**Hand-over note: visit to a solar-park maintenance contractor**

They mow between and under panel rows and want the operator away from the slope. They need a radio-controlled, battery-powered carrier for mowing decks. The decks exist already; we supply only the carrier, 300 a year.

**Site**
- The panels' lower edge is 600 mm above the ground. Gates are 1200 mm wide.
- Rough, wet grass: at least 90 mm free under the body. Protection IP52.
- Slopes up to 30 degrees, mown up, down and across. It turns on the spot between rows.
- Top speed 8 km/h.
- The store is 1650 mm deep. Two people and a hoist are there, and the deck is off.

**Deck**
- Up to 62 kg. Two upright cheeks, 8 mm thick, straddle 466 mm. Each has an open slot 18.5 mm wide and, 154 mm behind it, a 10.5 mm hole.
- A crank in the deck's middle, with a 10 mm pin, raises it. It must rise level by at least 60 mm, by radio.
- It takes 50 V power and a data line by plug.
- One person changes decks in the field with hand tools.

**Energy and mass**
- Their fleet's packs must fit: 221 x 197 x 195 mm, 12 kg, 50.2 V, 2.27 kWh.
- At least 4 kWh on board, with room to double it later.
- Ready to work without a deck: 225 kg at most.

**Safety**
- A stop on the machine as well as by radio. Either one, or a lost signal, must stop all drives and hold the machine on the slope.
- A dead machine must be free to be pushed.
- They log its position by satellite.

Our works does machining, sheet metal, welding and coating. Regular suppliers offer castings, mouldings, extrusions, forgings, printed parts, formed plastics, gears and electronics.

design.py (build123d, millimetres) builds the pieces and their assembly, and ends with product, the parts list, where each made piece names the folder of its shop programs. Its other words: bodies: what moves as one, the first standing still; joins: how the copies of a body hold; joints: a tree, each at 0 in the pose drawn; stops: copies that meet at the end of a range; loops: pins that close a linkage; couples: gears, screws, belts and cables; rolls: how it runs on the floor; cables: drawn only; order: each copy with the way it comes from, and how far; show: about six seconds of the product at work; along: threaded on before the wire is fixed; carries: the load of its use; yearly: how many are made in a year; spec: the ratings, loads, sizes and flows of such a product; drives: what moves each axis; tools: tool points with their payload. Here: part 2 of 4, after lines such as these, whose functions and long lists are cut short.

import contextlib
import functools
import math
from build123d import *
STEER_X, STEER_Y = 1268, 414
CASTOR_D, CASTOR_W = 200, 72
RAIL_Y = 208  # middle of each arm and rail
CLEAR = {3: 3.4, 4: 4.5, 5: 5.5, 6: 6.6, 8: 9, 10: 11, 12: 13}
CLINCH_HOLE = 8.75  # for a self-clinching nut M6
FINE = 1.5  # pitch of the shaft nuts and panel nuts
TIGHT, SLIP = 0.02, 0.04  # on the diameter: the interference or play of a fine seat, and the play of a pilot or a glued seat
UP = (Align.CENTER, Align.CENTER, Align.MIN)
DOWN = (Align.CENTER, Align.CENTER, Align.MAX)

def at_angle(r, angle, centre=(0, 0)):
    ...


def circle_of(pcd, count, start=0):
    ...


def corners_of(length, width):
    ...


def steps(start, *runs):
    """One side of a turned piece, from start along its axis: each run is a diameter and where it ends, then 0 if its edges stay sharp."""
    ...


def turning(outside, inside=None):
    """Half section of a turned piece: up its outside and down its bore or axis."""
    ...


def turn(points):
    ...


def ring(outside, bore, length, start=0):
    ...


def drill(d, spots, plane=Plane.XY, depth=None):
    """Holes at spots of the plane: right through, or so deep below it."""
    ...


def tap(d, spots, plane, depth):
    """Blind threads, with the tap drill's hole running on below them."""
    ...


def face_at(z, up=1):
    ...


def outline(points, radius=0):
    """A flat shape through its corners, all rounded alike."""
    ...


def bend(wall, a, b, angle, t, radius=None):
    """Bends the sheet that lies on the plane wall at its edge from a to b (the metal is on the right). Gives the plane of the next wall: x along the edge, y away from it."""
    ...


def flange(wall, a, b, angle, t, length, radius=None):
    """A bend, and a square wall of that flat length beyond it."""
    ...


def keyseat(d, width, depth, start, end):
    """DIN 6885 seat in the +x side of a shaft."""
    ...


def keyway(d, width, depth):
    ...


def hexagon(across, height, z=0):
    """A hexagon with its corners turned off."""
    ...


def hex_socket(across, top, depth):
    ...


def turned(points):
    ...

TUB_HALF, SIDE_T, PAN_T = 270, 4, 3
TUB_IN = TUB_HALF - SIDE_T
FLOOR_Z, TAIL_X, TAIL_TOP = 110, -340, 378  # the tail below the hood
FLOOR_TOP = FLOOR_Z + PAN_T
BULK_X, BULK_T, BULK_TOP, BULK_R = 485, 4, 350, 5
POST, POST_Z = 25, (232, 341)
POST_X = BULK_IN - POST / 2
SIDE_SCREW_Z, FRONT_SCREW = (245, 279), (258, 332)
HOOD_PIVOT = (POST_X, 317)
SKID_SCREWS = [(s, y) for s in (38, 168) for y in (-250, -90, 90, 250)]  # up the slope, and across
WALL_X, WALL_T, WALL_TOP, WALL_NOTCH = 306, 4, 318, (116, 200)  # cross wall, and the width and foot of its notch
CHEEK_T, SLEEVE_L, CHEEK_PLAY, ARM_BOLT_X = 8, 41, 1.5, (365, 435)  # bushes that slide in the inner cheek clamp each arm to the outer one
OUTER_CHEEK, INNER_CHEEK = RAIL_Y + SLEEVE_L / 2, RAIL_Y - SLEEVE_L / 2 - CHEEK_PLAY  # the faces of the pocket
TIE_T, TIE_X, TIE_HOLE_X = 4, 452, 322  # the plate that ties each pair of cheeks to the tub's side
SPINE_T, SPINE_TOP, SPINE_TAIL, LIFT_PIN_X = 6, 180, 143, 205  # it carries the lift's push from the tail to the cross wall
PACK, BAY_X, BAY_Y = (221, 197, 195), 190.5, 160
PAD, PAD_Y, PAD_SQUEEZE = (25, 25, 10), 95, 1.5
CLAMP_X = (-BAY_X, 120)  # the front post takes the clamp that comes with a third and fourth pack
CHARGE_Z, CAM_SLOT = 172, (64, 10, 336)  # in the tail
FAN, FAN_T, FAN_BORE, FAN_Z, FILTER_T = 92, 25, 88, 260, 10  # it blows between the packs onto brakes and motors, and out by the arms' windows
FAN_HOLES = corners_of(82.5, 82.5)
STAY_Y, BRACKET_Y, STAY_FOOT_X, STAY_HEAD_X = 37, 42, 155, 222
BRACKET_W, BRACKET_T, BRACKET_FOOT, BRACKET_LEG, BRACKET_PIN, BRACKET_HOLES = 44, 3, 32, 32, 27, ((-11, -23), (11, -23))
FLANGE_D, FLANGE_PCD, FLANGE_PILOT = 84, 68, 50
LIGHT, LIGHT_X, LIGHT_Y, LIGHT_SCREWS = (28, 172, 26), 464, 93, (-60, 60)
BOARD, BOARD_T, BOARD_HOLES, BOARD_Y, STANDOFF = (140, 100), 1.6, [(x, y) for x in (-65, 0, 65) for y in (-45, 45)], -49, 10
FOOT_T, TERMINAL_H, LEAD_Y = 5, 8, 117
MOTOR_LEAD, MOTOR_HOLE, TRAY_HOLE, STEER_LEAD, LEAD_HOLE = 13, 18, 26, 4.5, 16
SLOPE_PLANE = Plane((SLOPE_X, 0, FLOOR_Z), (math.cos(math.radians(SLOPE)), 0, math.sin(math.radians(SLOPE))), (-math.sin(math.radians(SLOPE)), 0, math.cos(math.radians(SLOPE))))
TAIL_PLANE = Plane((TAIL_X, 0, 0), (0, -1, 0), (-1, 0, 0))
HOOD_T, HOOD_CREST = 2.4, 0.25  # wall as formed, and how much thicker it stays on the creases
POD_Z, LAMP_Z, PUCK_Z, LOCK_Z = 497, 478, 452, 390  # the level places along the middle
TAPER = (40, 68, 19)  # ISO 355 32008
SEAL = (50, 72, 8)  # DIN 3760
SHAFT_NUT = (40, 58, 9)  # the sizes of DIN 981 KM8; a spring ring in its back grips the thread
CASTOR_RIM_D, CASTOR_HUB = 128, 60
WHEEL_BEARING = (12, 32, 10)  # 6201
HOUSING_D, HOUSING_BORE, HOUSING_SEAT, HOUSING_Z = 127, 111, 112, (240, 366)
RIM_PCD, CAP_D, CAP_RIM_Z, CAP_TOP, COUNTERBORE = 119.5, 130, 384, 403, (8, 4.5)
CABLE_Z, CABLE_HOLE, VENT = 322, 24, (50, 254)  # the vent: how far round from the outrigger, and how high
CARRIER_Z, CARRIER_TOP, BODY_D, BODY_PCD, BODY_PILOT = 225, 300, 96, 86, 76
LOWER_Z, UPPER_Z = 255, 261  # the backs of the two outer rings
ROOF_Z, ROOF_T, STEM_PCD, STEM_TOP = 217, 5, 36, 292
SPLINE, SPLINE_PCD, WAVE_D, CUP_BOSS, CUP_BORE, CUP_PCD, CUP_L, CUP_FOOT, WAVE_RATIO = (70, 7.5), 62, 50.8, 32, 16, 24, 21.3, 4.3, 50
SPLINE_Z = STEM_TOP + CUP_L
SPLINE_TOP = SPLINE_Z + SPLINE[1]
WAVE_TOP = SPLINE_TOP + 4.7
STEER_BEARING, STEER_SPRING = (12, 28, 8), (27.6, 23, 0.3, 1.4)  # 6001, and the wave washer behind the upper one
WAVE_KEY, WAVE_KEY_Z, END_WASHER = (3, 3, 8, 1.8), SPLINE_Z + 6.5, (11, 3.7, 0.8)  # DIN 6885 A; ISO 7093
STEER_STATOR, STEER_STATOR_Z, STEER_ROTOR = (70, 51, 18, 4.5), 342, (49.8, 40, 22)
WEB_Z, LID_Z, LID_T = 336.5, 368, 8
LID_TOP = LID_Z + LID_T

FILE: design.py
DRIVER_D, DRIVER_PCD, DRIVER_GAP, DRIVER_SOCKET = 72, 62, 6, 21
STEM_NUT_Z = UPPER_Z + TAPER[2]
SPIGOT_L, GROOVE_D, GROOVE_W, O_RING = 6.5, 109.6, 2.1, (109, 1.5)  # cap and carrier seal in the housing's seats
GROOVE_Z = (HOUSING_Z[0] + 2.5, HOUSING_Z[1] - 2.5 - GROOVE_W)


def spigot(start, groove):
    return [(HOUSING_SEAT / 2 - 0.1, start), (HOUSING_SEAT / 2 - 0.1, groove, 0), *steps(groove, (GROOVE_D, groove + GROOVE_W, 0)), (HOUSING_SEAT / 2 - 0.1, groove + GROOVE_W, 0), (HOUSING_SEAT / 2 - 0.1, start + SPIGOT_L)]


STEER_HOUSING = turning(steps(HOUSING_Z[0], (HOUSING_D, HOUSING_Z[1])), steps(HOUSING_Z[0], (HOUSING_SEAT, HOUSING_Z[0] + 7), (HOUSING_BORE, HOUSING_Z[1] - 7), (HOUSING_SEAT, HOUSING_Z[1])))
CARRIER = turning([*steps(CARRIER_Z, (CAP_D, HOUSING_Z[0])), *spigot(HOUSING_Z[0], GROOVE_Z[0]), *steps(HOUSING_Z[0] + SPIGOT_L, (BODY_D, CARRIER_TOP))],
                  steps(CARRIER_Z, (SEAL[1], CARRIER_Z + 9), (TAPER[1] - TIGHT, LOWER_Z), (61, UPPER_Z), (TAPER[1] - TIGHT, STEM_NUT_Z - 3), (BODY_PILOT, CARRIER_TOP)))
STEM_THREAD = (SHAFT_NUT[0], FINE, STEM_NUT_Z - 1, STEM_TOP - 2)
STEM = turning([*steps(ROOF_Z - 4, (20, ROOF_Z), (SEAL[0], LOWER_Z - TAPER[2])), (20 + TIGHT / 2, LOWER_Z - TAPER[2]), (20 + TIGHT / 2, STEM_NUT_Z - 4, 0), *steps(STEM_NUT_Z - 4, (37.6, STEM_THREAD[2], 0)),
                (20, STEM_THREAD[2], 0), (20, STEM_THREAD[3]), *steps(STEM_THREAD[3], (CUP_BOSS, STEM_TOP), (CUP_BORE - TIGHT, STEM_TOP + 3))])
MOTOR_CAN = turning(steps(CARRIER_TOP - 3, (BODY_PILOT - TIGHT, CARRIER_TOP), (BODY_D, LID_Z)),
                    steps(CARRIER_TOP - 3, (SPLINE[0] + TIGHT, SPLINE_TOP), (53, WAVE_TOP + 1), (24, WEB_Z - STEER_BEARING[2]), (STEER_BEARING[1] + TIGHT, WEB_Z), (66, STEER_STATOR_Z), (STEER_STATOR[0] + SLIP, LID_Z)))
MOTOR_LID = turning(steps(LID_Z - 2, (STEER_STATOR[0], LID_Z), (BODY_D, LID_TOP)), steps(LID_Z - 2, (STEER_BEARING[1] + TIGHT, LID_Z - 2 + STEER_BEARING[2]), (24, LID_TOP)))
STEER_SHAFT = turning(steps(SPLINE_Z + 0.5, (9 - TIGHT, WAVE_TOP), (12 + TIGHT / 2, WEB_Z), (16, STEER_STATOR_Z - 4), (43, STEER_STATOR_Z - 2), (STEER_ROTOR[1] - SLIP, STEER_STATOR_Z - 2 + STEER_ROTOR[2]),
                            (16, LID_Z - 2 - STEER_SPRING[3]), (12 + TIGHT / 2, LID_TOP)))
STEER_CAP = [(53.4, HOUSING_Z[1] - SPIGOT_L, 0), *spigot(HOUSING_Z[1] - SPIGOT_L, GROOVE_Z[1]), (CAP_D / 2, HOUSING_Z[1]), (CAP_D / 2, CAP_RIM_Z), (52, CAP_RIM_Z, 0), (46, CAP_TOP, 16),
             (0, CAP_TOP), (0, CAP_TOP - 8), (41, CAP_TOP - 8), (47, CAP_RIM_Z + 3), (53.4, CAP_RIM_Z - 6)]


def radial(angle, r):
    """The plane that touches an upright cylinder at that angle."""
    return Plane((*at_angle(r, angle), 0), (*at_angle(1, angle + 90), 0), (*at_angle(1, angle), 0))


def make_steering_housing():
    with BuildPart() as housing:
        turn(STEER_HOUSING)
        for z, up in zip(HOUSING_Z, (-1, 1)):
            tap(4, circle_of(RIM_PCD, 4, 45), face_at(z, up), 11)
        drill(CABLE_HOLE, [(0, CABLE_Z)], radial(0, HOUSING_D / 2), 12)
        drill(5, [(0, VENT[1])], radial(VENT[0], HOUSING_D / 2), 12)
    return housing.part


def make_bearing_carrier():
    with BuildPart() as carrier:
        turn(CARRIER)
        drill(CLEAR[4], circle_of(RIM_PCD, 4, 45))
        drill(COUNTERBORE[0], circle_of(RIM_PCD, 4, 45), face_at(CARRIER_Z, -1), COUNTERBORE[1])
        tap(4, circle_of(BODY_PCD, 4, 45), face_at(CARRIER_TOP), 11)
    return carrier.part


def make_stem():
    with BuildPart() as stem:
        turn(STEM)
        tap(6, circle_of(STEM_PCD, 4, 45), face_at(ROOF_Z, -1), 13)
        tap(5, circle_of(CUP_PCD, 8), face_at(STEM_TOP), 9.5)
    return stem.part


def make_motor_can():
    with BuildPart() as can:
        turn(MOTOR_CAN)
        drill(CLEAR[4], circle_of(BODY_PCD, 4, 45))
        drill(6, circle_of(BODY_PCD, 4, 45), face_at(LID_Z), 40)
        tap(3, circle_of(SPLINE_PCD, 12), face_at(SPLINE_TOP, -1), 6.5)
    return can.part


def make_motor_lid():
    with BuildPart() as lid:
        turn(MOTOR_LID)
        drill(CLEAR[4], circle_of(BODY_PCD, 4, 45))
        drill(COUNTERBORE[0], circle_of(BODY_PCD, 4, 45), face_at(LID_TOP), COUNTERBORE[1])
        drill(3, circle_of(DRIVER_PCD, 3, 60))
        drill(7, [(0, 28)])  # for the motor's leads
    return lid.part


def make_steering_shaft():
    width, _, length, depth = WAVE_KEY
    with BuildPart() as shaft:
        turn(STEER_SHAFT)
        keyseat(9, width, depth, WAVE_KEY_Z - length / 2, WAVE_KEY_Z + length / 2)
        tap(3, [(0, 0)], face_at(SPLINE_Z + 0.5, -1), 6)
    return shaft.part


def make_steering_cap():
    with BuildPart() as cap:
        turn(STEER_CAP)
        drill(CLEAR[4], circle_of(RIM_PCD, 4, 45))
        drill(COUNTERBORE[0], circle_of(RIM_PCD, 4, 45), face_at(CAP_RIM_Z), COUNTERBORE[1])
    return cap.part


def make_circular_spline():
    with BuildPart() as spline:
        turn(ring(SPLINE[0], WAVE_D + 0.1, SPLINE[1]))
        drill(3.5, circle_of(SPLINE_PCD, 12))
    return spline.part


def make_flexspline():
    r, wall, top = WAVE_D / 2 - 0.2, 0.7, CUP_L + SPLINE[1] - 0.3
    with BuildPart() as cup:
        turn([(CUP_BORE / 2, 0), (CUP_BOSS / 2, 0, 0), (CUP_BOSS / 2, 0.4, 0), (r, 0.4, 2.5), (r, top, 0), (r - wall, top, 0), (r - wall, 0.4 + wall, 1.8), (CUP_BOSS / 2, 0.4 + wall), (CUP_BOSS / 2, CUP_FOOT), (CUP_BORE / 2, CUP_FOOT)])
        drill(CLEAR[5], circle_of(CUP_PCD, 8))
    return cup.part


def make_wave_generator():
    top = WAVE_TOP - SPLINE_Z
    with BuildPart() as generator:
        turn([(4.5, 0), (24.3, 0), (24.3, 7), (22.2, 7, 0), (22.2, 4), (19.4, 4), (19.4, 7, 0), (10.5, 7), (10.5, top), (4.5, top)])
        keyway(9, WAVE_KEY[0], 1.4)
    return generator.part


def make_o_ring():
    with BuildPart() as o_ring:
        Torus(sum(O_RING) / 2, O_RING[1] / 2)
    return o_ring.part


def make_vent_plug():
    return turned([*shank(5, 6), (3.5, 0, 0), (3.5, 1.2, 0.8), (0, 1.2)])


def make_steering_driver():
    with BuildPart() as driver:
        Cylinder(DRIVER_D / 2, BOARD_T, align=UP)
        drill(3.2, circle_of(DRIVER_PCD, 3, 60))
        Box(5, 5, 1, align=DOWN)  # the encoder's chip, over the magnet
        with Locations((0, 0, BOARD_T)):
            with GridLocations(8, 22, 3, 2):
                Box(6, 5, 1.5, align=UP)  # the bridge
            Box(9, 9, 1.5, align=UP)
            with Locations((DRIVER_SOCKET - 5, 0)):
                Box(10, 10, 8, align=UP)  # keyed socket, with 14 free before it for its plug
            with Locations((-18, 8), (-18, -8)):
                Cylinder(4, 8, align=UP)
    return driver.part


# ---------------------------------------------------------------- fork

ROOF_W, ROOF_HALF, ROOF_SLOPE, ROOF_EAVE = 62, 50, 49, 60
FORK_HALF, FORK_T, FORK_FACET, FORK_TOE = 49, 4, 45, (24, 78)
FORK_WINDOW = [(18, 178), (34, 157), (15, 130)]
FORK_SPACER = ring(18, 12.2, FORK_HALF - FORK_T - CASTOR_HUB / 2)
HUB_SPACER = ring(18, 12.2, CASTOR_HUB - 2 * WHEEL_BEARING[2])
ROOF_BASE = face_at(ROOF_Z, -1)


def make_fork_roof():
    lead = (2 * ROOF_T + 1) * math.tan(math.radians(ROOF_SLOPE / 2))
    x, y = ROOF_HALF - lead, ROOF_W / 2
    with BuildPart() as roof:
        extrude(ROOF_BASE * outline([(-x, -y), (x, -y), (x, y), (-x, y)]), ROOF_T)
        for s in (-1, 1):
            flange(ROOF_BASE, (s * x, s * y), (s * x, -s * y), ROOF_SLOPE, ROOF_T, ROOF_EAVE - lead, ROOF_T + 1)
        drill(20.3, [(0, 0)])
        drill(CLEAR[6], circle_of(STEM_PCD, 4, 45))
    return roof.part


def make_fork_side():
    """Its outer face lies on z = 0; three facets lean in until they touch the roof's edges."""
    lean, mitre = math.sin(math.radians(FORK_FACET)), math.tan(math.radians(ROOF_SLOPE / 2))
    rise = FORK_HALF - ROOF_W / 2 - FORK_T * lean
    lead = 2 * FORK_T * math.tan(math.radians(FORK_FACET / 2))
    facet, inset = rise / lean - lead, rise + lead
    shoulder = (ROOF_HALF - inset * mitre, ROOF_Z - inset)
    eave = at_angle(ROOF_EAVE - inset * mitre, -ROOF_SLOPE, shoulder)
    relief, widen = 2.5, 8
    half = [at_angle(relief, 180, shoulder), at_angle(relief, -ROOF_SLOPE / 2 - 90, shoulder), at_angle(relief, -ROOF_SLOPE, shoulder), eave, FORK_TOE]
    mirrored = [(-x, z) for x, z in half]
    with BuildPart() as side:
        extrude(outline(half + mirrored[::-1]), FORK_T)
        for a, b, (left, right) in ((mirrored[3], mirrored[2], (0, widen)), (mirrored[0], half[0], (widen, widen)), (half[2], half[3], (widen, 0))):
            width = math.dist(a, b)
            extrude(bend(Plane.XY, a, b, FORK_FACET, FORK_T) * outline([(0, 0), (width, 0), (width + right, facet), (-left, facet)]), FORK_T)
        extrude(outline(FORK_WINDOW + [(-x, z) for x, z in FORK_WINDOW[::-1]], 5), FORK_T, mode=Mode.SUBTRACT)
        drill(12.5, [(0, CASTOR_D / 2)])
    return side.part


def make_fork_spacer():
    return turned(FORK_SPACER)


def make_hub_spacer():
    return turned(HUB_SPACER)


# ---------------------------------------------------------------- front frame: side views in x and z

ARM, ARM_WALL, ARM_R, ARM_X, ARM_Z = 40, 5, 7.5, (345, 712), 291
FOLD, FOLD_PIN = (692, 287), (540, 287)
SERVICE_HOLE, SERVICE = (685, 330), 85  # folded up so far, the frame stands on its rails' tails and is locked by the same pins through these holes
SERVICE_PLAY = 2.5  # the arm's hole is so much wider than the pin, which goes in over 3 degrees
ARM_SERVICE_HOLE = tuple((Vector(SERVICE_HOLE) - Vector(FOLD)).rotate(Axis.Z, SERVICE) + Vector(FOLD) - Vector(0, SERVICE_PLAY / 2))[:2]
ARM_SLEEVE, TIE_SPACER = (18, 2.5), (12, 1.5)  # tubes that the bolts clamp on: outside and wall
CLAMP_BUSH_L = CHEEK_T + 2 * CHEEK_PLAY
RAIL_W, RAIL_T, RAIL_TOP, RAIL_TAIL_R, WEB_X = 52, 4, 356, 10, (728, 1205)
RELIEF_Z, NOTCH_Z = RAIL_TOP - 10, 311
RAIL_SIDE = [(512, 258), (716, 258), (746, NOTCH_Z), (816, NOTCH_Z), (836, 279), (895, 279), (902, 301), (954, 301), (1000, 258), (1070, 258), (1090, 277), (1204, 277), (1234, 307), (1234, 335),
             (1220, RELIEF_Z), (WEB_X[1], RELIEF_Z), (WEB_X[1], RAIL_TOP + 10), (WEB_X[0], RAIL_TOP + 10), (WEB_X[0], RELIEF_Z), (683, RELIEF_Z), (664, 315), (512, 315)]
TIE_BOLTS = [*((x, ARM_Z - (ARM + TIE_SPACER[0]) / 2) for x in (583, 657)), (742, 333)]  # the spacers of the first two bear under the arm
REAR_PIVOT, FRONT_PIVOT = (857, 301), (1029, 281)
HEIGHT_PIN, HEIGHT_HOLES = (1072, 318), [(1060, 333), (1076, 334), (1088, 319)]
SPARE_HOLES, NOSE_HOLE, TIP_HOLE = [(981, 319), (996, 319)], (1198, 333), (1222, 328)
PIVOT_D, PIN_D, EYE_X = 12, 10, 986
BEAM, BEAM_WALL, BEAM_R, BEAM_Z = (40, 60), 3, 6, 309
CROSSBAR_X, CROSSBAR_HOLES = 1148, (33, 40)
OUTRIGGER_ANGLE = 53
RAIL_OUT, RAIL_IN = RAIL_Y + RAIL_W / 2, RAIL_Y - RAIL_W / 2
OUTRIGGER_L = (STEER_Y - RAIL_OUT) / math.sin(math.radians(OUTRIGGER_ANGLE))
OUTRIGGER_X = STEER_X - OUTRIGGER_L * math.cos(math.radians(OUTRIGGER_ANGLE))
RAIL_LEAD = (OUTRIGGER_X + 6, CABLE_Z)
GUSSET_X, GUSSET_Z = (1118, 1157), (BEAM_Z - BEAM[1] / 2, RAIL_TOP - 2 * RAIL_T)  # it carries the outrigger's moment across the open rail
SHELF_X, SHELF_Z, SHELF_T = (756, 872), 319, 2  # in each rail, over the rear link: the steering lead's slack lies on it
LINK_L, LINK_ANGLE, LINK_T, LINK_EYE, LINK_W, LINK_TAIL, TAIL_W, BUSH_D = 98, 44, 25, 28, 22, 76, 16, 16
REAR_LOW, FRONT_LOW = (at_angle(LINK_L, 180 + LINK_ANGLE, pivot) for pivot in (REAR_PIVOT, FRONT_PIVOT))
LATCH_W, LATCH_T, LATCH_FOOT = 42, 4, 194
LATCH_SIDE = [(750, LATCH_FOOT - 10), (988, LATCH_FOOT - 10), (988, 204), (964, 230), (928, 230), (924, 211), (852, 211), (840, 244), (774, 244), (750, 216)]
# A deck has two cheeks of 8, which lie against the latch bars. Each has a slot of 18.5 for the stud on the front pivot, and a hole of 10.5 for the pin
DECK_PIN, BAR_SCREW, DECK_HOLE, DECK_STUD = (805, 211), (768, 210), (832, 213), (18, 20)
BAR_T, BAR_SIDE = 4, [(754, 195), (972, 195), (972, 226), (944, 226), (938, 205), (829, 205), (812, 228), (802, 228), (792, 217), (763, 220)]
LEVER_T, LEVER_GAP, LEVER_EYE = 5, 8.5, 13
# The bail is hinged on the upper arms of the two levers. Folded, it slides on two rests and leaves the links free; swung up, its pegs bear on the levers' throats
BAIL_PIVOT, BAIL_TUBE_AT, BAIL_TUBE, BAIL_WASHER = (872, 367), (657, 322), (20, 2), (20, 10.5, 1.6)
BAIL_PEG_AT, BAIL_PEG, BAIL_REST_AT, BAIL_REST = (899, 372), (10, 18), TIE_BOLTS[-1], (13, 18)
LEVER_THROAT = [(846, 338), (878, 356)]
LEVER_SIDE = [(764, 226), (780, 218), (850, 290), (866, 312), *LEVER_THROAT, (864, 377), (824, 346), (817, 326), (820, 302), (767, 245)]
BAIL_HEEL = (665, 305)
TO_REST = Vector(BAIL_REST_AT) - Vector(BAIL_HEEL)
BAIL_KNEE = at_angle(94, math.degrees(math.atan2(TO_REST.Y, TO_REST.X) + math.asin(BAIL_REST[0] / 2 / TO_REST.length)), BAIL_HEEL)
BAIL_SIDE = [(641, 330), (747, 368), (810, 366), (843, 383), (908, 381), (908, 353), (866, 350), (812, 339), BAIL_KNEE, BAIL_HEEL, (643, 308)]
LEVER_Y = RAIL_IN - LEVER_GAP  # the outer face of the levers
BAIL_Y = LEVER_Y - LEVER_T - BAIL_WASHER[2]  # and of the bail's arms
SIDE_PLAY = 0.2  # set by the lock nut of each pivot


def bush(collar):
    return turning(steps(-10, (BUSH_D + 2 * TIGHT, 0), (20, collar)), steps(-10, (PIVOT_D + 0.1, collar)))


UPPER_BUSH = bush((RAIL_W - LINK_T) / 2 - RAIL_T - SIDE_PLAY)
LOWER_BUSH = bush((LATCH_W - LINK_T) / 2 - LATCH_T - SIDE_PLAY)
FOLD_BUSH = bush((RAIL_W - ARM) / 2 - RAIL_T - SIDE_PLAY)
LEVER_BUSH_L = LEVER_GAP + LEVER_T + 0.3
LEVER_BUSH = turning(steps(0, (20, LEVER_GAP, 0), (BUSH_D - 0.25, LEVER_BUSH_L)), steps(0, (PIVOT_D + 0.2, LEVER_BUSH_L)))
STOP_RING_D, STOP_RING_L = 2 * (NOTCH_Z - REAR_PIVOT[1]), (RAIL_W - LATCH_W) / 2
STOP_RING = ring(STOP_RING_D, PIVOT_D + 0.2, STOP_RING_L)
STUD_SLEEVE = ring(DECK_STUD[0], PIVOT_D + 0.2, DECK_STUD[1])


def box_section(size, wall, radius):
    with BuildSketch(mode=Mode.PRIVATE) as tube:
        RectangleRounded(*size, radius)
        RectangleRounded(size[0] - 2 * wall, size[1] - 2 * wall, radius - wall, mode=Mode.SUBTRACT)
    return tube.sketch


def channel(web, width, t, start, end, depth, half=False):
    """A U along x, or one half of it, with its web on the plane and its legs bent up from there."""
    y = width / 2 - 2 * t
    extrude(web * outline([(start, 0 if half else -y), (end, 0 if half else -y), (end, y), (start, y)]), t)
    flange(web, (start, y), (end, y), 90, t, depth)
    if not half:
        flange(web, (end, -y), (start, -y), 90, t, depth)


def make_arm():
    with BuildPart() as arm:
        extrude(Plane.YZ.offset(ARM_X[0]) * Pos(0, ARM_Z) * box_section((ARM, ARM), ARM_WALL, ARM_R), ARM_X[1] - ARM_X[0])
        drill(ARM_SLEEVE[0] + 0.25, [(x, FOLD[1]) for x in ARM_BOLT_X], Plane.XZ)
        drill(BUSH_D, [FOLD], Plane.XZ)
        drill(PIN_D + 0.3, [FOLD_PIN], Plane.XZ)
        drill(PIN_D + SERVICE_PLAY, [ARM_SERVICE_HOLE], Plane.XZ)
    return arm.part


def round_tube(d, wall, length):
    with BuildPart() as tube:
        Cylinder(d / 2, length)
        drill(d - 2 * wall, [(0, 0)])
    return tube.part


def make_arm_sleeve():
    return round_tube(*ARM_SLEEVE, SLEEVE_L)  # welded in and dressed flush with its ends; the weld's chamfer isn't drawn


def make_clamp_bush():
    return round_tube(*ARM_SLEEVE, CLAMP_BUSH_L)


def make_arm_plug():
    side, skirt = ARM - 2 * ARM_WALL, 8
    with BuildPart() as plug:
        with BuildSketch():
            RectangleRounded(ARM, ARM, ARM_R)
        extrude(amount=3)
        extrude(box_section((side, side), 1.5, ARM_R - ARM_WALL), -skirt)
        drill(13, [(0, 6.5)])  # it keeps the steering lead off the sawn edge
    return plug.part


def make_tie_spacer():
    return round_tube(*TIE_SPACER, RAIL_W - 2 * RAIL_T)


RAIL_WEB = face_at(RAIL_TOP, -1)


def make_rail_right_half():
    with BuildPart() as rail:
        channel(RAIL_WEB, RAIL_W, RAIL_T, RAIL_SIDE[0][0] - 10, STEER_X, 100, half=True)  # too deep for the brake as one U, so welded along its top
        with BuildSketch(Plane.XZ) as side:
            add(outline(RAIL_SIDE))
            fillet(side.vertices().filter_by_position(Axis.X, FOLD_PIN[0], STEER_X), 2)
            fillet(side.vertices().group_by(Axis.X)[0], RAIL_TAIL_R)
        extrude(amount=RAIL_W, both=True, mode=Mode.INTERSECT)
        drill(PIVOT_D + 0.1, [FOLD, REAR_PIVOT, FRONT_PIVOT], Plane.XZ)
        drill(PIN_D + 0.3, [FOLD_PIN, SERVICE_HOLE, HEIGHT_PIN, *HEIGHT_HOLES], Plane.XZ)
        drill(8.2, TIE_BOLTS, Plane.XZ)
        drill(9, SPARE_HOLES, Plane.XZ)
        drill(6, [TIP_HOLE], Plane.XZ)
        drill(13, [NOSE_HOLE], Plane.XZ)
        drill(LEAD_HOLE, [RAIL_LEAD], Plane.XZ)  # the steering cable's way, and the tubes' vent
        drill(CLEAR[10], [(EYE_X, 0)], RAIL_WEB.offset(RAIL_T), RAIL_T)
    return rail.part


def make_rail_left_half():
    with BuildPart() as rail:
        add(mirror(make_rail_right_half(), Plane.XZ, mode=Mode.PRIVATE))
    return rail.part


def make_rail_gusset():
    x, y = GUSSET_X[1] - 2 * RAIL_T, RAIL_W / 2 - RAIL_T
    with BuildPart() as gusset:
        extrude(outline([(GUSSET_X[0], -y), (x, -y), (x, y), (GUSSET_X[0], y)]), RAIL_T)
        flange(Plane.XY, (x, y), (x, -y), 90, RAIL_T, GUSSET_Z[1] - GUSSET_Z[0] - 2 * RAIL_T)
    return gusset.part


def make_crossbar():
    with BuildPart() as bar:
        extrude(Plane.XZ * box_section(BEAM, BEAM_WALL, BEAM_R), RAIL_IN, both=True)
        drill(5, corners_of(*CROSSBAR_HOLES), Plane.YZ.offset(BEAM[0] / 2), 2 * BEAM_WALL)
    return bar.part


def make_outrigger():
    """From the steering axis along x to its mitre on the rail."""
    with BuildPart() as outrigger:
        extrude(Plane.YZ * box_section(BEAM, BEAM_WALL, BEAM_R), OUTRIGGER_L + BEAM[0])
        split(bisect_by=Plane((OUTRIGGER_L, 0, 0), z_dir=(*at_angle(1, 90 - OUTRIGGER_ANGLE), 0)), keep=Keep.BOTTOM)
        drill(HOUSING_D, [(0, 0)])
    return outrigger.part


def make_lead_shelf():
    with BuildPart() as shelf:
        Box(SHELF_X[1] - SHELF_X[0], RAIL_W - 2 * RAIL_T, SHELF_T, align=UP)
        drill(8, [(-30, 0), (30, 0)])  # drains
    return shelf.part


def link_body(eye, width):
    with BuildSketch(mode=Mode.PRIVATE) as body:
        with Locations((0, 0), (LINK_L, 0)):
            Circle(eye / 2)
        Rectangle(LINK_L, width, align=(Align.MIN, Align.CENTER))
    return body.sketch


def make_rear_link():
    with BuildPart() as link:
        extrude(link_body(LINK_EYE, LINK_W), LINK_T)
        drill(BUSH_D, [(0, 0), (LINK_L, 0)])
    return link.part


def make_front_link():
    """Its tail lies against the height pin."""
    to_pin = Vector(HEIGHT_PIN) - Vector(FRONT_PIVOT)
    tail = math.degrees(math.atan2(to_pin.Y, to_pin.X) - math.asin((TAIL_W + PIN_D) / 2 / to_pin.length)) - 180 - LINK_ANGLE
    with BuildPart() as link:
        with BuildSketch():
            add(link_body(LINK_EYE, LINK_W))
            with Locations(at_angle(LINK_TAIL / 2, tail)):
                SlotCenterToCenter(LINK_TAIL, TAIL_W, tail)
        extrude(amount=LINK_T)
        drill(BUSH_D, [(0, 0), (LINK_L, 0)])
    return link.part


def make_bail_lever():
    with BuildPart() as lever:
        with BuildSketch():
            add(Pos(*REAR_PIVOT) * Rot(0, 0, 180 + LINK_ANGLE) * link_body(32, 28))
            add(outline(LEVER_SIDE, 2))
            with Locations(BAIL_PIVOT):
                Circle(LEVER_EYE)
        extrude(amount=LEVER_T)
        drill(10.2, [BAIL_PIVOT])
        drill(BUSH_D, [REAR_PIVOT, REAR_LOW])
    return lever.part


LATCH_WEB = face_at(LATCH_FOOT)


def make_latch_rail():
    with BuildPart() as latch:
        channel(LATCH_WEB, LATCH_W, LATCH_T, LATCH_SIDE[0][0] - 10, FRONT_PIVOT[0], 60)
        extrude(Plane.XZ * outline(LATCH_SIDE, 6), LATCH_W, both=True, mode=Mode.INTERSECT)
        drill(PIVOT_D + 0.1, [REAR_LOW, FRONT_LOW], Plane.XZ)
        drill(10.5, [DECK_PIN, DECK_HOLE], Plane.XZ)
        drill(CLEAR[8], [BAR_SCREW], Plane.XZ)
    return latch.part


def make_latch_bar():
    with BuildPart() as bar:
        extrude(outline(BAR_SIDE, 5), BAR_T)
        drill(12.5, [FRONT_LOW])
        drill(10.5, [DECK_PIN])
        drill(CLEAR[8], [BAR_SCREW])
    return bar.part


def make_bail_arm():
    with BuildPart() as arm:
        extrude(outline(BAIL_SIDE, 2), LEVER_T)
        drill(10.2, [BAIL_PIVOT, BAIL_PEG_AT])
        drill(6, [BAIL_TUBE_AT])  # the tube's drain
    return arm.part


def make_bail_tube():
    return round_tube(*BAIL_TUBE, 2 * (BAIL_Y - LEVER_T))


def make_bail_peg():
    with BuildPart() as peg:
        Cylinder(BAIL_PEG[0] / 2, BAIL_PEG[1], align=UP)
    return peg.part


def make_bail_rest():
    return turned(ring(BAIL_REST[0], 8, BAIL_REST[1]))


def make_bail_washer():
    return turned(ring(*BAIL_WASHER))


def make_deck_stud():
    return turned(STUD_SLEEVE)


def make_upper_bush():
    return turned(UPPER_BUSH)


def make_lower_bush():
    return turned(LOWER_BUSH)


def make_fold_bush():
    return turned(FOLD_BUSH)


def make_lever_bush():
    return turned(LEVER_BUSH)


def make_stop_ring():
    return turned(STOP_RING)


# ---------------------------------------------------------------- lift: z runs forward

LIFT_CLOSED, LIFT_STROKE, LIFT_OUT = 320, 150, 40  # pin to pin, stroke, and how far it stands out
KNUCKLE_X = LIFT_PIN_X + LIFT_CLOSED + LIFT_OUT
LIFT_NOSE, LIFT_NOSE_D, LIFT_ROD_D, LIFT_MOTOR_OFF = 274, 41, 25, 46
EYE_R, EYE_T, KNUCKLE_SWING = 14, 14, 25
KNUCKLE, KNUCKLE_L, KNUCKLE_BLOCK, KNUCKLE_BEVEL = 30, 46, 40, 6
FLANGE_T, FLANGE_BOSS = 8, (54, 22)
GUIDE = (28, LIFT_ROD_D + 0.1, 20)  # a bush in the flange takes the rod's side force, and the actuator's housing hangs free on its pin
LIFT_FLANGE = turning(steps(-BULK_T, (FLANGE_PILOT, 0), (FLANGE_D, FLANGE_T), FLANGE_BOSS), steps(-BULK_T, (GUIDE[0] - TIGHT, GUIDE[2] - BULK_T), (LIFT_ROD_D + 1, FLANGE_BOSS[1])))
ROD_D, ROD_L, ROD_SPIGOT, ROD_PIN, ROD_PIN_Z = 28, 120, (16, 20), (6, 28), -9  # the cross pin holds the rod in the knuckle, and clocks its fork
PUSH_ROD = turning(steps(-ROD_SPIGOT[1], (ROD_SPIGOT[0] - SLIP, 0), (ROD_D, ROD_L)))
FORK_PLATE, FORK_PIN, FORK_PLATE_T = [(684, 277), (735, 275), (763, 294), (763, 312), (750, 319), (722, 313)], (748, 303), 6


def make_lift_flange():
    with BuildPart() as lift_flange:
        turn(LIFT_FLANGE)
        drill(CLEAR[5], circle_of(FLANGE_PCD, 6))
    return lift_flange.part


def make_guide_bush():
    return turned(ring(*GUIDE))


def make_push_rod():
    with BuildPart() as rod:
        turn(PUSH_ROD)
        drill(ROD_PIN[0] + 0.1, [(0, ROD_PIN_Z)], Plane.XZ)
    return rod.part


def make_cross_pin():
    return turned(turning(steps(0, ROD_PIN)))


def make_fork_plate():
    with BuildPart() as plate:
        extrude(outline(FORK_PLATE, 4), FORK_PLATE_T)
        drill(10.3, [FORK_PIN])
    return plate.part


def make_actuator_housing():
    with BuildPart() as housing:
        with BuildSketch(Plane.XY.offset(28)):
            with Locations((-LIFT_MOTOR_OFF / 2, 0)):
                SlotCenterToCenter(LIFT_MOTOR_OFF, 52)
        extrude(amount=35)
        with Locations((-LIFT_MOTOR_OFF, 0, 63)):
            Cylinder(21, 92, align=UP)
        turn(turning(steps(63, (38, LIFT_NOSE - 26), (LIFT_NOSE_D, LIFT_NOSE)), steps(63, (LIFT_ROD_D + 0.3, LIFT_NOSE))))
        Box(2 * EYE_R, KNUCKLE, 28, align=UP)
        Cylinder(EYE_R, KNUCKLE, rotation=(90, 0, 0))
        with Locations((0, 0, 12)):
            Box(40, SPINE_T + 0.4, 40, align=DOWN, mode=Mode.SUBTRACT)
        drill(10.2, [(0, 0)], Plane.XZ)
    return housing.part


def make_actuator_rod():
    """The pin's middle is the origin; two flats on the eye limit the knuckle's swing."""
    r = LIFT_ROD_D / 2
    with BuildPart() as rod:
        with Locations((0, 0, -20)):
            Cylinder(r, LIFT_CLOSED - 20 - 64, align=DOWN)
        with BuildSketch(Plane.XZ):
            with BuildLine():
                upper = at_angle(EYE_R, 90 - KNUCKLE_SWING)
                Polyline((0, EYE_R), (-10, EYE_R), (-10, -20), (10, -20), (10, upper[1] - (10 - upper[0]) * math.tan(math.radians(KNUCKLE_SWING))), upper)
                RadiusArc(upper, (0, EYE_R), -EYE_R)
            make_face()
        extrude(amount=EYE_T / 2, both=True)
        drill(10.1, [(0, 0)], Plane.XZ)
    return rod.part


def make_knuckle():
    with BuildPart() as knuckle:
        with Locations((0, 0, 9)):
            Box(KNUCKLE, KNUCKLE, KNUCKLE_BLOCK)
        chamfer(knuckle.edges().group_by(Axis.Z)[0].filter_by(Axis.Y), KNUCKLE_BEVEL)
        Cylinder(ROD_D / 2, KNUCKLE_L, align=UP)
        with Locations((0, 0, EYE_R + 0.03)):
            Box(2 * KNUCKLE, EYE_T + 0.4, 40, align=DOWN, mode=Mode.SUBTRACT)
        drill(10.1, [(0, 0)], Plane.XZ)
        drill(ROD_SPIGOT[0], [(0, 0)], face_at(KNUCKLE_L), ROD_SPIGOT[1] + 2)
        drill(ROD_PIN[0], [(0, KNUCKLE_L + ROD_PIN_Z)], Plane.XZ)
    return knuckle.part


# ---------------------------------------------------------------- standard parts

SOCKET_HEAD = {3: (5.5, 2.5), 4: (7, 3), 5: (8.5, 4), 6: (10, 5), 8: (13, 6)}  # ISO 4762: head and key
BUTTON_HEAD = {3: (5.7, 1.65, 2), 4: (7.6, 2.2, 2.5), 6: (10.5, 3.3, 4), 8: (14, 4.4, 5)}  # ISO 7380: head, its height, and key
HEX = {4: (7, 2.8, 3.2, 5), 5: (8, 3.5, 4.7, 6.2), 6: (10, 4, 5.2, 7), 8: (13, 5.3, 6.8, 9.2), 10: (16, 6.4, 8.4, 11.4), 12: (18, 7.5, 10.8, 14.4)}  # flats, then the height of bolt head, nut and lock nut

SHOULDER_SCREW = {8: (6, 11, 13, 5.5, 4), 10: (8, 13, 16, 7, 5)}  # ISO 7379: thread, its length, head, its height, and key
PANEL_NUT = {16: (24, 8), 20: (30, 10), 32: (41, 8)}
WASHER = (24, 13, 2.5)  # ISO 7089 M12
PIN_GRIP, PIN_OUT = 55, 72
COUPLING = (14.5, 85)  # a mated M12 plug and coupling
CLIP, CLIP_BORE, CLIP_Z = (20, 14, 1.5), COUPLING[0], 9  # bonded cable clip: its foot, its bore and the height of that


def shank(d, length):
    return [(0, -length), (0.42 * d, -length), (d / 2, 0.08 * d - length), (d / 2, 0)]


def make_cap_screw(d, length):
    head, key = SOCKET_HEAD[d]
    with BuildPart() as screw:
        turn([*shank(d, length), (head / 2, 0, 0), (head / 2, 0.9 * d), (head / 2 - 0.1 * d, d), (0, d)])
        hex_socket(key, d, 0.55 * d)
    return screw.part


def make_button_screw(d, length):
    head, height, key = BUTTON_HEAD[d]
    with BuildPart() as screw:
        turn([*shank(d, length), (head / 2, 0, 0), (head / 2, 0.3 * height, 0.3 * height), (0.35 * d, height), (0, height)])
        hex_socket(key, height, 0.6 * height)
    return screw.part


def make_hex_bolt(d, length):
    with BuildPart() as bolt:
        turn([*shank(d, length)[:-1], (d / 2, 0, 0), (0, 0)])
        hexagon(*HEX[d][:2])
    return bolt.part


def make_grease_bolt(length):
    with BuildPart() as bolt:
        add(make_hex_bolt(12, length))
        hexagon(7, 3, HEX[12][1])
        with Locations((0, 0, HEX[12][1] + 3)):
            Cylinder(3.5, 8, align=UP)
        with BuildPart(mode=Mode.PRIVATE) as nipple:  # DIN 71412 C
            turn([(0, 0), (2.2, 0, 0), (2.2, 7), (3.25, 9), (2, 11.5), (0, 11.5)])
        add(Pos(0, 0, HEX[12][1] + 7.2) * Rot(0, 90, 0) * nipple.part)
    return bolt.part


def make_shoulder_screw(d, length):
    thread, reach, head, height, key = SHOULDER_SCREW[d]
    with BuildPart() as screw:
        turn([*shank(thread, reach), (d / 2, 0, 0), (d / 2, length), (head / 2, length, 0), (head / 2, length + height), (0, length + height)])
        hex_socket(key, length + height, 0.6 * height)
    return screw.part


def make_lock_nut(d):
    flats, _, nut, height = HEX[d]
    with BuildPart() as lock_nut:
        hexagon(flats, nut)
        turn([(0, nut), (0.47 * flats, nut, 0), (0.4 * flats, height), (0, height)])
        drill(d, [(0, 0)])
    return lock_nut.part


def make_nut(d):
    with BuildPart() as nut:
        hexagon(HEX[d][0], HEX[d][2])
        drill(d, [(0, 0)])
    return nut.part


def make_panel_nut(d):
    with BuildPart() as nut:
        hexagon(*PANEL_NUT[d])
        drill(d, [(0, 0)])
    return nut.part


def make_clinch_nut():
    return turned(turning(steps(-0.9, (CLINCH_HOLE, 0, 0), (11, 4, 0)), steps(-0.9, (6, 4, 0))))


def make_washer():
    return turned(ring(*WASHER))


def make_end_washer():
    return turned(ring(*END_WASHER))


def make_wave_washer(outside, bore, t, height):
    wave = (height - t) / 2
    rims = [Edge.make_spline([(*at_angle(d / 2, a), wave + wave * math.cos(math.radians(3 * a))) for a in range(0, 360, 10)], periodic=True) for d in (bore, outside)]
    with BuildPart() as washer:
        extrude(Face.make_surface_from_curves(*rims), t, dir=(0, 0, 1))
    return washer.part


def make_shaft_nut():
    with BuildPart() as nut:
        turn(ring(SHAFT_NUT[1], SHAFT_NUT[0], SHAFT_NUT[2]))
        with PolarLocations(SHAFT_NUT[1] / 2, 4):
            Box(5, 6, 3 * SHAFT_NUT[2], mode=Mode.SUBTRACT)
        drill(47, [(0, 0)], face_at(SHAFT_NUT[2]), 1.5)
        turn(ring(47, SHAFT_NUT[0], 0.6, SHAFT_NUT[2] - 1.5))  # the spring ring
    return nut.part


def make_key(size):
    with BuildPart() as key:
        with BuildSketch():
            SlotOverall(size[2], size[0])
        extrude(amount=size[1])
    return key.part


def make_standoff(length):
    with BuildPart() as standoff:
        hexagon(5.5, length)
        Cylinder(1.5, 6, align=DOWN)
        drill(3, [(0, 0)], face_at(length), 4.5)
    return standoff.part


def make_grommet(hole, bore, panel, squeeze=0):
    """squeeze: the share of its wall that the hole presses together. Its slit isn't drawn"""
    waist = hole + squeeze * (hole - bore)
    return turned(turning(steps(-2, (hole + 2, 0, 0), (waist, panel, 0), (hole + 4, panel + 2, 0)), steps(-2, (bore, panel + 2))))


def make_coupling():
    d, length = COUPLING
    return turned(turning(steps(0, (9, 6), (d, length / 2 - 9), (d + 1, length / 2 + 9), (d, length - 6), (9, length))))


def make_cable_clip():
    with BuildPart() as clip:
        Box(*CLIP, align=UP)
        with Locations((0, 0, CLIP_Z)):
            Cylinder(CLIP_BORE / 2 + 1.5, 8, rotation=(0, 90, 0))
        drill(CLIP_BORE, [(0, CLIP_Z)], Plane.YZ)
    return clip.part


def make_clamp_pad():
    with BuildPart() as pad:
        Box(*PAD, align=DOWN)
    return pad.part


def make_magnet():
    return turned(turning(steps(0, (6, 3, 0))))


def make_ball_ring(size, inner):
    bore, outside, width = size
    pitch, ball = (bore + outside) / 2, 0.3 * (outside - bore)
    with BuildPart() as half:
        if inner:
            turn(ring(pitch - 0.64 * ball, bore, width))
            with Locations(*[(x, y, width / 2) for x, y in circle_of(pitch, 8)]):
                Sphere(ball / 2)
        else:
            turn(ring(outside, pitch + 0.64 * ball, width))
            for z in (0.5, width - 1.2):
                turn(ring(pitch + ball, pitch - 0.64 * ball + 0.4, 0.7, z))  # the seals
            with Locations((0, 0, width / 2)):
                Torus(pitch / 2, ball / 2 + 0.1, mode=Mode.SUBTRACT)
    return half.part


TAPER_APEX, TAPER_RACE, TAPER_LEAN, TAPER_CUP, ROLLERS = -114.3, 13.86, 12.36, 14.5, 22


def make_taper_outer():
    race = [(0.05 + (z - TAPER_APEX) * math.tan(math.radians(TAPER_RACE)), z) for z in (TAPER_CUP, 0)]
    return turned([(TAPER[1] / 2, 0, 1), (TAPER[1] / 2, TAPER_CUP), *race])


def make_taper_inner():
    taper, slope, low, high = math.tan(math.radians(TAPER_RACE - TAPER_LEAN)), math.tan(math.radians(2 * TAPER_LEAN - TAPER_RACE)), 2.5, 15.5
    r_low, r_high = ((z - TAPER_APEX) * slope + 0.2 for z in (low, high))
    with BuildPart() as cone:
        turn([(TAPER[0] / 2, 0), (r_low + 0.8, 0, 0), (r_low + 0.8, low - 0.5, 0), (r_low, low - 0.5), (r_high, high + 0.5), (r_high + 2.3, high + 0.5, 0), (r_high + 2.3, TAPER[2]), (TAPER[0] / 2, TAPER[2], 1)])
        with Locations(*[Rot(0, 0, 360 * k / ROLLERS) * Pos(0, 0, TAPER_APEX) * Rot(0, TAPER_LEAN, 0) * Pos(0, 0, 126) for k in range(ROLLERS)]):
            Cone(120 * taper, 132 * taper, 12)
    return cone.part


def make_shaft_seal():
    """The air side lies on z = 0."""
    lips = [(2.4, 2.2), (2, 3.4), (2.9, 6.6), (2.4, 7.6), (1.8, 7.6), (0, 5.8), (1.6, 2.2), (0, 0.8), (0, 0.3), (1.8, 0)]
    r, outside = SEAL[0] / 2, SEAL[1] / 2
    return turned([(outside, 0), (outside, SEAL[2]), (outside - 3, SEAL[2]), (outside - 3, 2.2), *[(r + a, z, 0) for a, z in lips]])


def make_eye_bolt():
    with BuildPart() as eye:
        turn([*shank(10, 17), (12.5, 0), (12.5, 3), (8, 8), (0, 8)])
        with Locations(Pos(0, 0, 22.5) * Rot(90, 0, 0)):
            Torus(17.5, 4.9)
    return eye.part


def lock_pin(*handle):
    with BuildPart() as pin:
        turn([*shank(PIN_D, PIN_GRIP + 11.5), *handle])
        with Locations(*[(s * (PIN_D / 2 - 1.8), 0, -PIN_GRIP - 1.9) for s in (-1, 1)]):
            Sphere(1.9)  # the locking balls, drawn pushed in
    return pin.part


def make_lock_pin():
    return lock_pin((7, 0), (7, 5), (12, 9, 2), (12, 20, 4), (4, 20), (4, 23), (0, 23))


def make_deck_pin():
    return lock_pin((7, 0), (7, 6), (15, 8), (15, 12, 2), (7, 14), (7, 17), (4, 17), (4, 20), (0, 20))


def make_knob(d, length, grip, hub):
    with BuildPart() as knob:
        turn([*shank(d, length), (d, 0), (d, hub), (grip / 2, hub + grip / 12), (grip / 2, hub + 0.35 * grip, 2), (0, hub + 0.35 * grip)])
        drill(grip / 4, circle_of(1.1 * grip, 7))
    return knob.part


# ---------------------------------------------------------------- hood fittings and electrics: z runs out of the panel

HOOD_OPEN, STUD = 50, (20, 18)
STAY_FOOT, STAY_HEAD = (STAY_FOOT_X, FLOOR_TOP + BRACKET_PIN), (STAY_HEAD_X, POD_Z - HOOD_T / 2 - BRACKET_PIN)
STAY_SHUT = math.dist(STAY_FOOT, STAY_HEAD)
STAY_OPEN = ((Vector(STAY_HEAD) - Vector(HOOD_PIVOT)).rotate(Axis.Z, -HOOD_OPEN) + Vector(HOOD_PIVOT) - Vector(STAY_FOOT)).length
STAY_TUBE, STAY_ROD, STAY_EYE, STAY_STROKE = (18, 290), 8, (16, 9, 8.1), 220
LAMP, LAMP_CAP, PUCK, GNSS = (84, 16), 6, (72, 27), (172, 3)
LOCK_REACH, LOCK_CAM = LOCK_Z + HOOD_T / 2 - CAM_SLOT[2], 25
SEAL_L, SEAL_SQUEEZE = 260, 2  # the hood rests on it, and it keeps the latch tight
PACK_SOCKET, PLUG_H = (50, 0), 34
# Where the leads plug in, on each unit's top: x, y and size
CONTROLLER_PORTS = {"supply": (-36, 0, 20), "motor": (42, 0, 22), "encoder": (4, 24, 10), "can": (4, -24, 10)}
FUSE_BOX_PORTS = {name: (23 * (k % 3 - 1), 20 * (k // 3) - 10, 18) for k, name in enumerate(("main out", "deck", "main in", "right drive", "converter", "left drive", "right pack", "charge", "left pack"))}
FUSE_BOX_PORTS |= {"precharge": (-11.5, 0, 10), "right front pack": (-23, -30, 18), "left front pack": (23, -30, 18)}
CONTACTOR_PORTS = {"in": (-22, -19, 16), "out": (22, -19, 16), "coil": (0, 14, 10)}
CONVERTER_PORTS = {"in": (-20, -20, 12), "out": (20, -20, 12), "enable": (0, 4, 10)}
RECEIVER_PORTS = {"can": (20, -20, 10), "radio": (-20, -20, 8), "satellite": (0, 4, 8)}


def stay_eye():
    Cylinder(STAY_EYE[0] / 2, STAY_EYE[1], rotation=(90, 0, 0))
    Box(STAY_EYE[1], STAY_EYE[1], 20, align=UP)
    drill(STAY_EYE[2], [(0, 0)], Plane.XZ)


def make_stay_tube():
    d, end = STAY_TUBE
    with BuildPart() as tube:
        stay_eye()
        turn([(0, 20), (d / 2, 20, 2), (d / 2, end, 2), (STAY_ROD / 2 + 0.05, end), (STAY_ROD / 2 + 0.05, end - 10), (d / 2 - 1.5, end - 10), (d / 2 - 1.5, 24), (0, 24)])
    return tube.part


def make_stay_rod():
    piston = STAY_OPEN - STAY_TUBE[1] + 10
    with BuildPart() as rod:
        stay_eye()
        turn(turning(steps(20, (STAY_ROD, piston), (STAY_TUBE[0] - 3.1, piston + 10))))
    return rod.part


def make_fitting(size, edge):
    return turned([*shank(*STUD), (size[0] / 2 - 8, 0), (size[0] / 2, 0.6), (size[0] / 2, size[1], edge), (0, size[1])])


def make_lamp_cap():
    return turned([(0, 0), (LAMP[0] / 2 + 1, 0), (LAMP[0] / 2 + 1, LAMP_CAP - 2, 2), (10, LAMP_CAP), (0, LAMP_CAP)])


def make_lock_barrel():
    return turned(turning(steps(-STUD[1], (STUD[0], 0), (28, 4)), steps(-STUD[1], (10.1, 4))))


def make_lock_spindle():
    with BuildPart() as spindle:
        turn(turning(steps(-LOCK_REACH + 4, (14, -STUD[1] - 0.1), (10, 4.1), (20, 8))))
        with BuildSketch(Plane.XY.offset(8)):
            SlotOverall(36, 6, 90)
        extrude(amount=12)
        with Locations((0, 0, -LOCK_REACH)):
            Box(8, 8, 4, align=UP)
        drill(4, [(0, 0)], face_at(-LOCK_REACH, -1), 12)
    return spindle.part


def make_lock_cam():
    with BuildPart() as cam:
        with BuildSketch():
            with Locations((8 - (LOCK_CAM + 8) / 2, 0)):
                SlotOverall(LOCK_CAM + 8, 16)
        extrude(amount=-2)
        extrude(cam.faces().sort_by(Axis.Z)[-1], 4)
        Box(8.05, 8.05, 4, align=UP, mode=Mode.SUBTRACT)
        drill(CLEAR[4], [(0, 0)])
    return cam.part


def make_edge_seal():
    top = LOCK_Z - HOOD_T / 2 - TAIL_TOP + SEAL_SQUEEZE
    with BuildPart() as seal:
        with BuildSketch(Plane.XZ):
            with Locations((0, (top - 9) / 2)):
                RectangleRounded(PAN_T + 5, top + 9, 3)
            Rectangle(PAN_T - 1.2, 10, align=(Align.CENTER, Align.MAX), mode=Mode.SUBTRACT)
            with Locations((0, top / 2 + 0.5)):
                Circle(2.5, mode=Mode.SUBTRACT)
        extrude(amount=SEAL_L / 2, both=True)
    return seal.part


def make_light_housing():
    with BuildPart() as housing:
        with BuildSketch(Plane.YZ.offset(-LIGHT[0] / 2)):
            with Locations((0, LIGHT[2] / 2)):
                RectangleRounded(*LIGHT[1:], 3)
        extrude(amount=LIGHT[0] - 5)
        drill(4, [(-6, y) for y in LIGHT_SCREWS], face_at(0, -1), 9)
    return housing.part


def make_light_lens():
    with BuildPart() as lens:
        with BuildSketch(Plane.YZ.offset(LIGHT[0] / 2 - 5)):
            with Locations((0, LIGHT[2] / 2 + 1)):
                SlotOverall(LIGHT[1] - 6, LIGHT[2] - 6)
        extrude(amount=11)
        fillet(lens.faces().sort_by(Axis.X)[-1].edges(), 6)
    return lens.part


def make_stop_button():
    return turned([*shank(22, 14), (15, 0), (15, 11), (9, 11), (9, 20), (20, 20), (20, 33, 8), (0, 36)])


def make_key_switch():
    with BuildPart() as switch:
        turn([*shank(22, 14), (15, 0), (15, 11), (11, 11), (11, 18), (0, 18)])
        with Locations((0, 0, 18)):
            Box(20, 3, 22, align=UP)
    return switch.part


def make_contact_block():
    with BuildPart() as block:
        turn(turning(steps(0, (30, 16)), [(11, 0), (11, 14), (0, 14), (0, 16)]))
        with Locations((0, 0, 16)):
            Box(22, 38, 28, align=UP)
    return block.part


def make_fan():
    with BuildPart() as fan:
        with BuildSketch(Plane.XY, Plane.XY.offset(FAN_T - 4)):
            RectangleRounded(FAN, FAN, 4)
        extrude(amount=4)
        Cylinder(FAN / 2 - 0.2, FAN_T, align=UP)
        with Locations(*FAN_HOLES):
            Cylinder(4.5, FAN_T, align=UP)  # closed corners, which take the screws' pull
        drill(FAN_BORE, [(0, 0)])
        drill(4.3, FAN_HOLES)
        Cylinder(18.5, FAN_T - 0.5, align=UP)
        with Locations(*[Rot(0, 0, 90 * k) * Pos(31.5, 0, 1.5) for k in range(4)]):
            Box(27, 4, 3)  # struts
        with Locations(*[Rot(0, 0, 360 * k / 7) * Pos(29, 0, 14) * Rot(40, 0, 0) for k in range(7)]):
            Box(26, 24, 1.5)  # blades
    return fan.part


def make_fan_filter():
    """A louvred grille; its mat isn't drawn"""
    with BuildPart() as grille:
        with BuildSketch():
            RectangleRounded(FAN + 4, FAN + 4, 6)
        extrude(amount=FILTER_T)
        drill(FAN_BORE, [(0, 0)], face_at(0, -1), FILTER_T - 2)
        with GridLocations(1, 8, 1, 9):
            Box(FAN - 22, 5, 3 * FILTER_T, mode=Mode.SUBTRACT)
        drill(CLEAR[4], FAN_HOLES)
    return grille.part


def make_socket(d, cap):
    """A panel socket with its screw cap on."""
    return turned([*shank(d, d / 2 + 8), (0.7 * d, 0), (0.7 * d, 4), (0.55 * d, 4), (0.55 * d, cap, 2), (0, cap)])


def make_pack():
    with BuildPart() as pack:
        Box(*PACK, align=UP)
        fillet(pack.edges(), 8)
        with Locations((-35, 0, PACK[2])):
            Box(110, 70, 36, align=DOWN, mode=Mode.SUBTRACT)
            Box(110, 18, 12, align=DOWN)  # the handle
        drill(32, [PACK_SOCKET], face_at(PACK[2]), 16)
    return pack.part


def make_pack_plug():
    return turned([*shank(32, 14), (21, 0), (21, 18), (15, 22), (15, PLUG_H), (0, PLUG_H)])


def make_unit(size, holes, ports, fins=0):
    """A sealed case on a foot with four screws; its keyed sockets stand on top."""
    length = holes[0] - 12
    with BuildPart() as unit:
        with BuildSketch():
            RectangleRounded(*size[:2], 4)
        extrude(amount=FOOT_T)
        with BuildSketch():
            RectangleRounded(length, size[1], 4)
        extrude(amount=size[2])
        if fins:
            with Locations(*[(0, s * size[1] / 2, 2 * FOOT_T) for s in (-1, 1)]):
                with GridLocations((length - 16) / (fins - 1), 1, fins, 1):
                    Box(4, 16, size[2], align=UP, mode=Mode.SUBTRACT)
        for x, y, d in ports.values():
            with Locations((x, y, size[2])):
                Cylinder(d / 2, TERMINAL_H, align=UP)
        drill(CLEAR[4], corners_of(*holes))
    return unit.part


# ---------------------------------------------------------------- where each copy lies, and the order in which it gets there

PLACES, BODIES, JOINS, ORDER = {}, {"tub": []}, [], []
BENCHES = [ORDER]
SIDES = ((-1, "right"), (1, "left"))
FLIP = Rot(180, 0, 0)
FLOOR_CLIP, TAIL_CLIP, HOOD_CLIPS, HINGE_CLIP = (-200, -40), (-205, -60), [(140, -32), (215, -32)], (452, -60)
COUPLING_AT, RAIL_CLIP_X = (880, 338), (897, 948)  # the steering lead parts here, when the front frame comes off
COUPLING_Y = RAIL_OUT - RAIL_T - CLIP_Z


def copies(piece, part):
    return [place * part for place in PLACES[piece]]


def way_in(names, path):
    if len(path) != 1:
        return {"put": names, **({"path": [list(move) for move in path]} if path else {})}
    return {"put": names, "from": list(Vector(path[0]).normalized()), "travel": Vector(path[0]).length}


def put_unit(parts, *path):
    """One step for the copies (body, piece, place). The path leads from their place outward: moves, or a distance along the first one's own z."""
    names = []
    for body, piece, place in parts:
        PLACES.setdefault(piece, []).append(place)
        names.append(f"{piece}-{len(PLACES[piece])}")
        BODIES.setdefault(body, []).append(names[-1])
    BENCHES[-1].append(way_in(names, [move if isinstance(move, tuple) else Plane(parts[0][2]).z_dir * move for move in path]))
    return names


def put(body, piece, places, *path, **joins):
    """Copies of one piece in one step; weld=, press= and so on name the copies that each is joined to."""
    names = put_unit([(body, piece, place) for place in (places if isinstance(places, list) else [places])], *path)
    JOINS.extend([name, other, kind] for kind, others in joins.items() for other in (others if isinstance(others, list) else [others]) for name in names)
    return names if isinstance(places, list) else names[0]


def screws(body, kind, d, length, face, spots=((0, 0),), *path):
    return put(body, f"{kind} M{d}x{length}", [face * Pos(*spot) for spot in spots], *(path or [length + 2]))


def bearing(piece, place, outer, inner, way, seat=None, shaft=None):
    names = put_unit([(outer, f"{piece} outer ring", place), (inner, f"{piece} inner ring", place)], way)
    JOINS.extend([name, other, "press"] for name, other in zip(names, (seat, shaft)) if other)
    return names


@contextlib.contextmanager
def group(name, *path):
    BENCHES.append([])
    yield
    ORDER.append({"group": name, "steps": BENCHES.pop()})
    BENCHES[-1].append(way_in([f"@{name}"], path))


def lift(z):
    return Pos(0, 0, z)


def facing(s, y, at=(0, 0)):
    """z points to the side s, from the place (x, z) of the side view at that y."""
    return Plane((at[0], y, at[1]), (-s, 0, 0), (0, s, 0)).location


def plate(y, t):
    """A plate drawn in the side view, with its middle at y."""
    return facing(-1, y + t / 2)


def on_key(d, size, z):
    return Plane((d / 2 - size[3], 0, z), (0, 0, 1), (1, 0, 0)).location


def build_tub():
    pan = put("tub", "Tub pan", Pos())
    put("tub", "Clinch nut", [SLOPE_PLANE.location * Pos(*at, PAN_T) for at in SKID_SCREWS], 10, press=pan)
    sides = [put("tub", "Tub side", plate(s * (TUB_HALF - SIDE_T / 2), SIDE_T), (0, s * 20, 0), weld=pan) for s, _ in SIDES]
    wall = put("tub", "Cross wall", Plane.YZ.offset(WALL_X).location, (0, 0, 260), weld=[pan, *sides])
    ties = []
    for (s, _), side in zip(SIDES, sides):
        cheeks = [put("tub", piece, plate(s * y, CHEEK_T), (0, 0, 260), weld=[pan, wall]) for piece, y in (("Inner cheek", INNER_CHEEK - CHEEK_T / 2), ("Arm cheek", OUTER_CHEEK + CHEEK_T / 2))]
        put("tub", "Nut M12", [facing(s, s * (OUTER_CHEEK + CHEEK_T), (x, FOLD[1])) for x in ARM_BOLT_X], (-12, 0, 100), weld=cheeks[1])
        ties.append(put("tub", "Cheek tie", lift(WALL_TOP + TIE_T / 2) * Rot(90 - 90 * s, 0, 0) * lift(-TIE_T / 2), (0, 0, 80), weld=[wall, side, *cheeks]))
    spine = put("tub", "Spine", plate(0, SPINE_T), (0, 0, 280), weld=[pan, wall])
    put("tub", "Pack cradle", [Pos(k * BAY_X, s * BAY_Y, FLOOR_TOP) for k in (-1, 1) for s, _ in SIDES], 280, weld=pan)
    put("tub", "Clamp post", [Pos(x, 0, SPINE_TOP) for x in CLAMP_X], 220, weld=spine)
    put("tub", "Cable clip", Pos(*FLOOR_CLIP, FLOOR_TOP), 280, glue=pan)
    for (s, _), tie in zip(SIDES, ties):
        put("tub", "Lead grommet", Pos(TIE_HOLE_X, s * RAIL_Y, WALL_TOP), 12, snap=tie)
        put("tub", "Corner post", Pos(POST_X, s * (TUB_IN - POST / 2)) * Rot(0, 0, 90 - 90 * s), 130)
        screws("tub", "Button screw", 8, 20, facing(s, s * TUB_HALF), [(-s * POST_X, z) for z in SIDE_SCREW_Z])
    put("tub", "Edge seal", Pos(TAIL_X + PAN_T / 2, 0, TAIL_TOP), 20, clamp=pan)
    panel_socket("Power socket", 32, TAIL_PLANE.location * Pos(0, CHARGE_Z), PAN_T)
    fan = TAIL_PLANE.location * Pos(0, FAN_Z)
    put("tub", "Fan filter", fan, 20)
    put("tub", "Fan", fan * lift(-PAN_T - FAN_T), (0, 0, 200))
    screws("tub", "Cap screw", 4, 45, fan * lift(FILTER_T), FAN_HOLES)
    put("tub", "Lock nut M4", [fan * Pos(x, y, -PAN_T - FAN_T) * FLIP for x, y in FAN_HOLES], 12)


def panel_socket(piece, d, place, t):
    put("tub", piece, place, 26)
    put("tub", f"Panel nut M{d}", place * lift(-t) * FLIP, 70, (0, 0, 260))
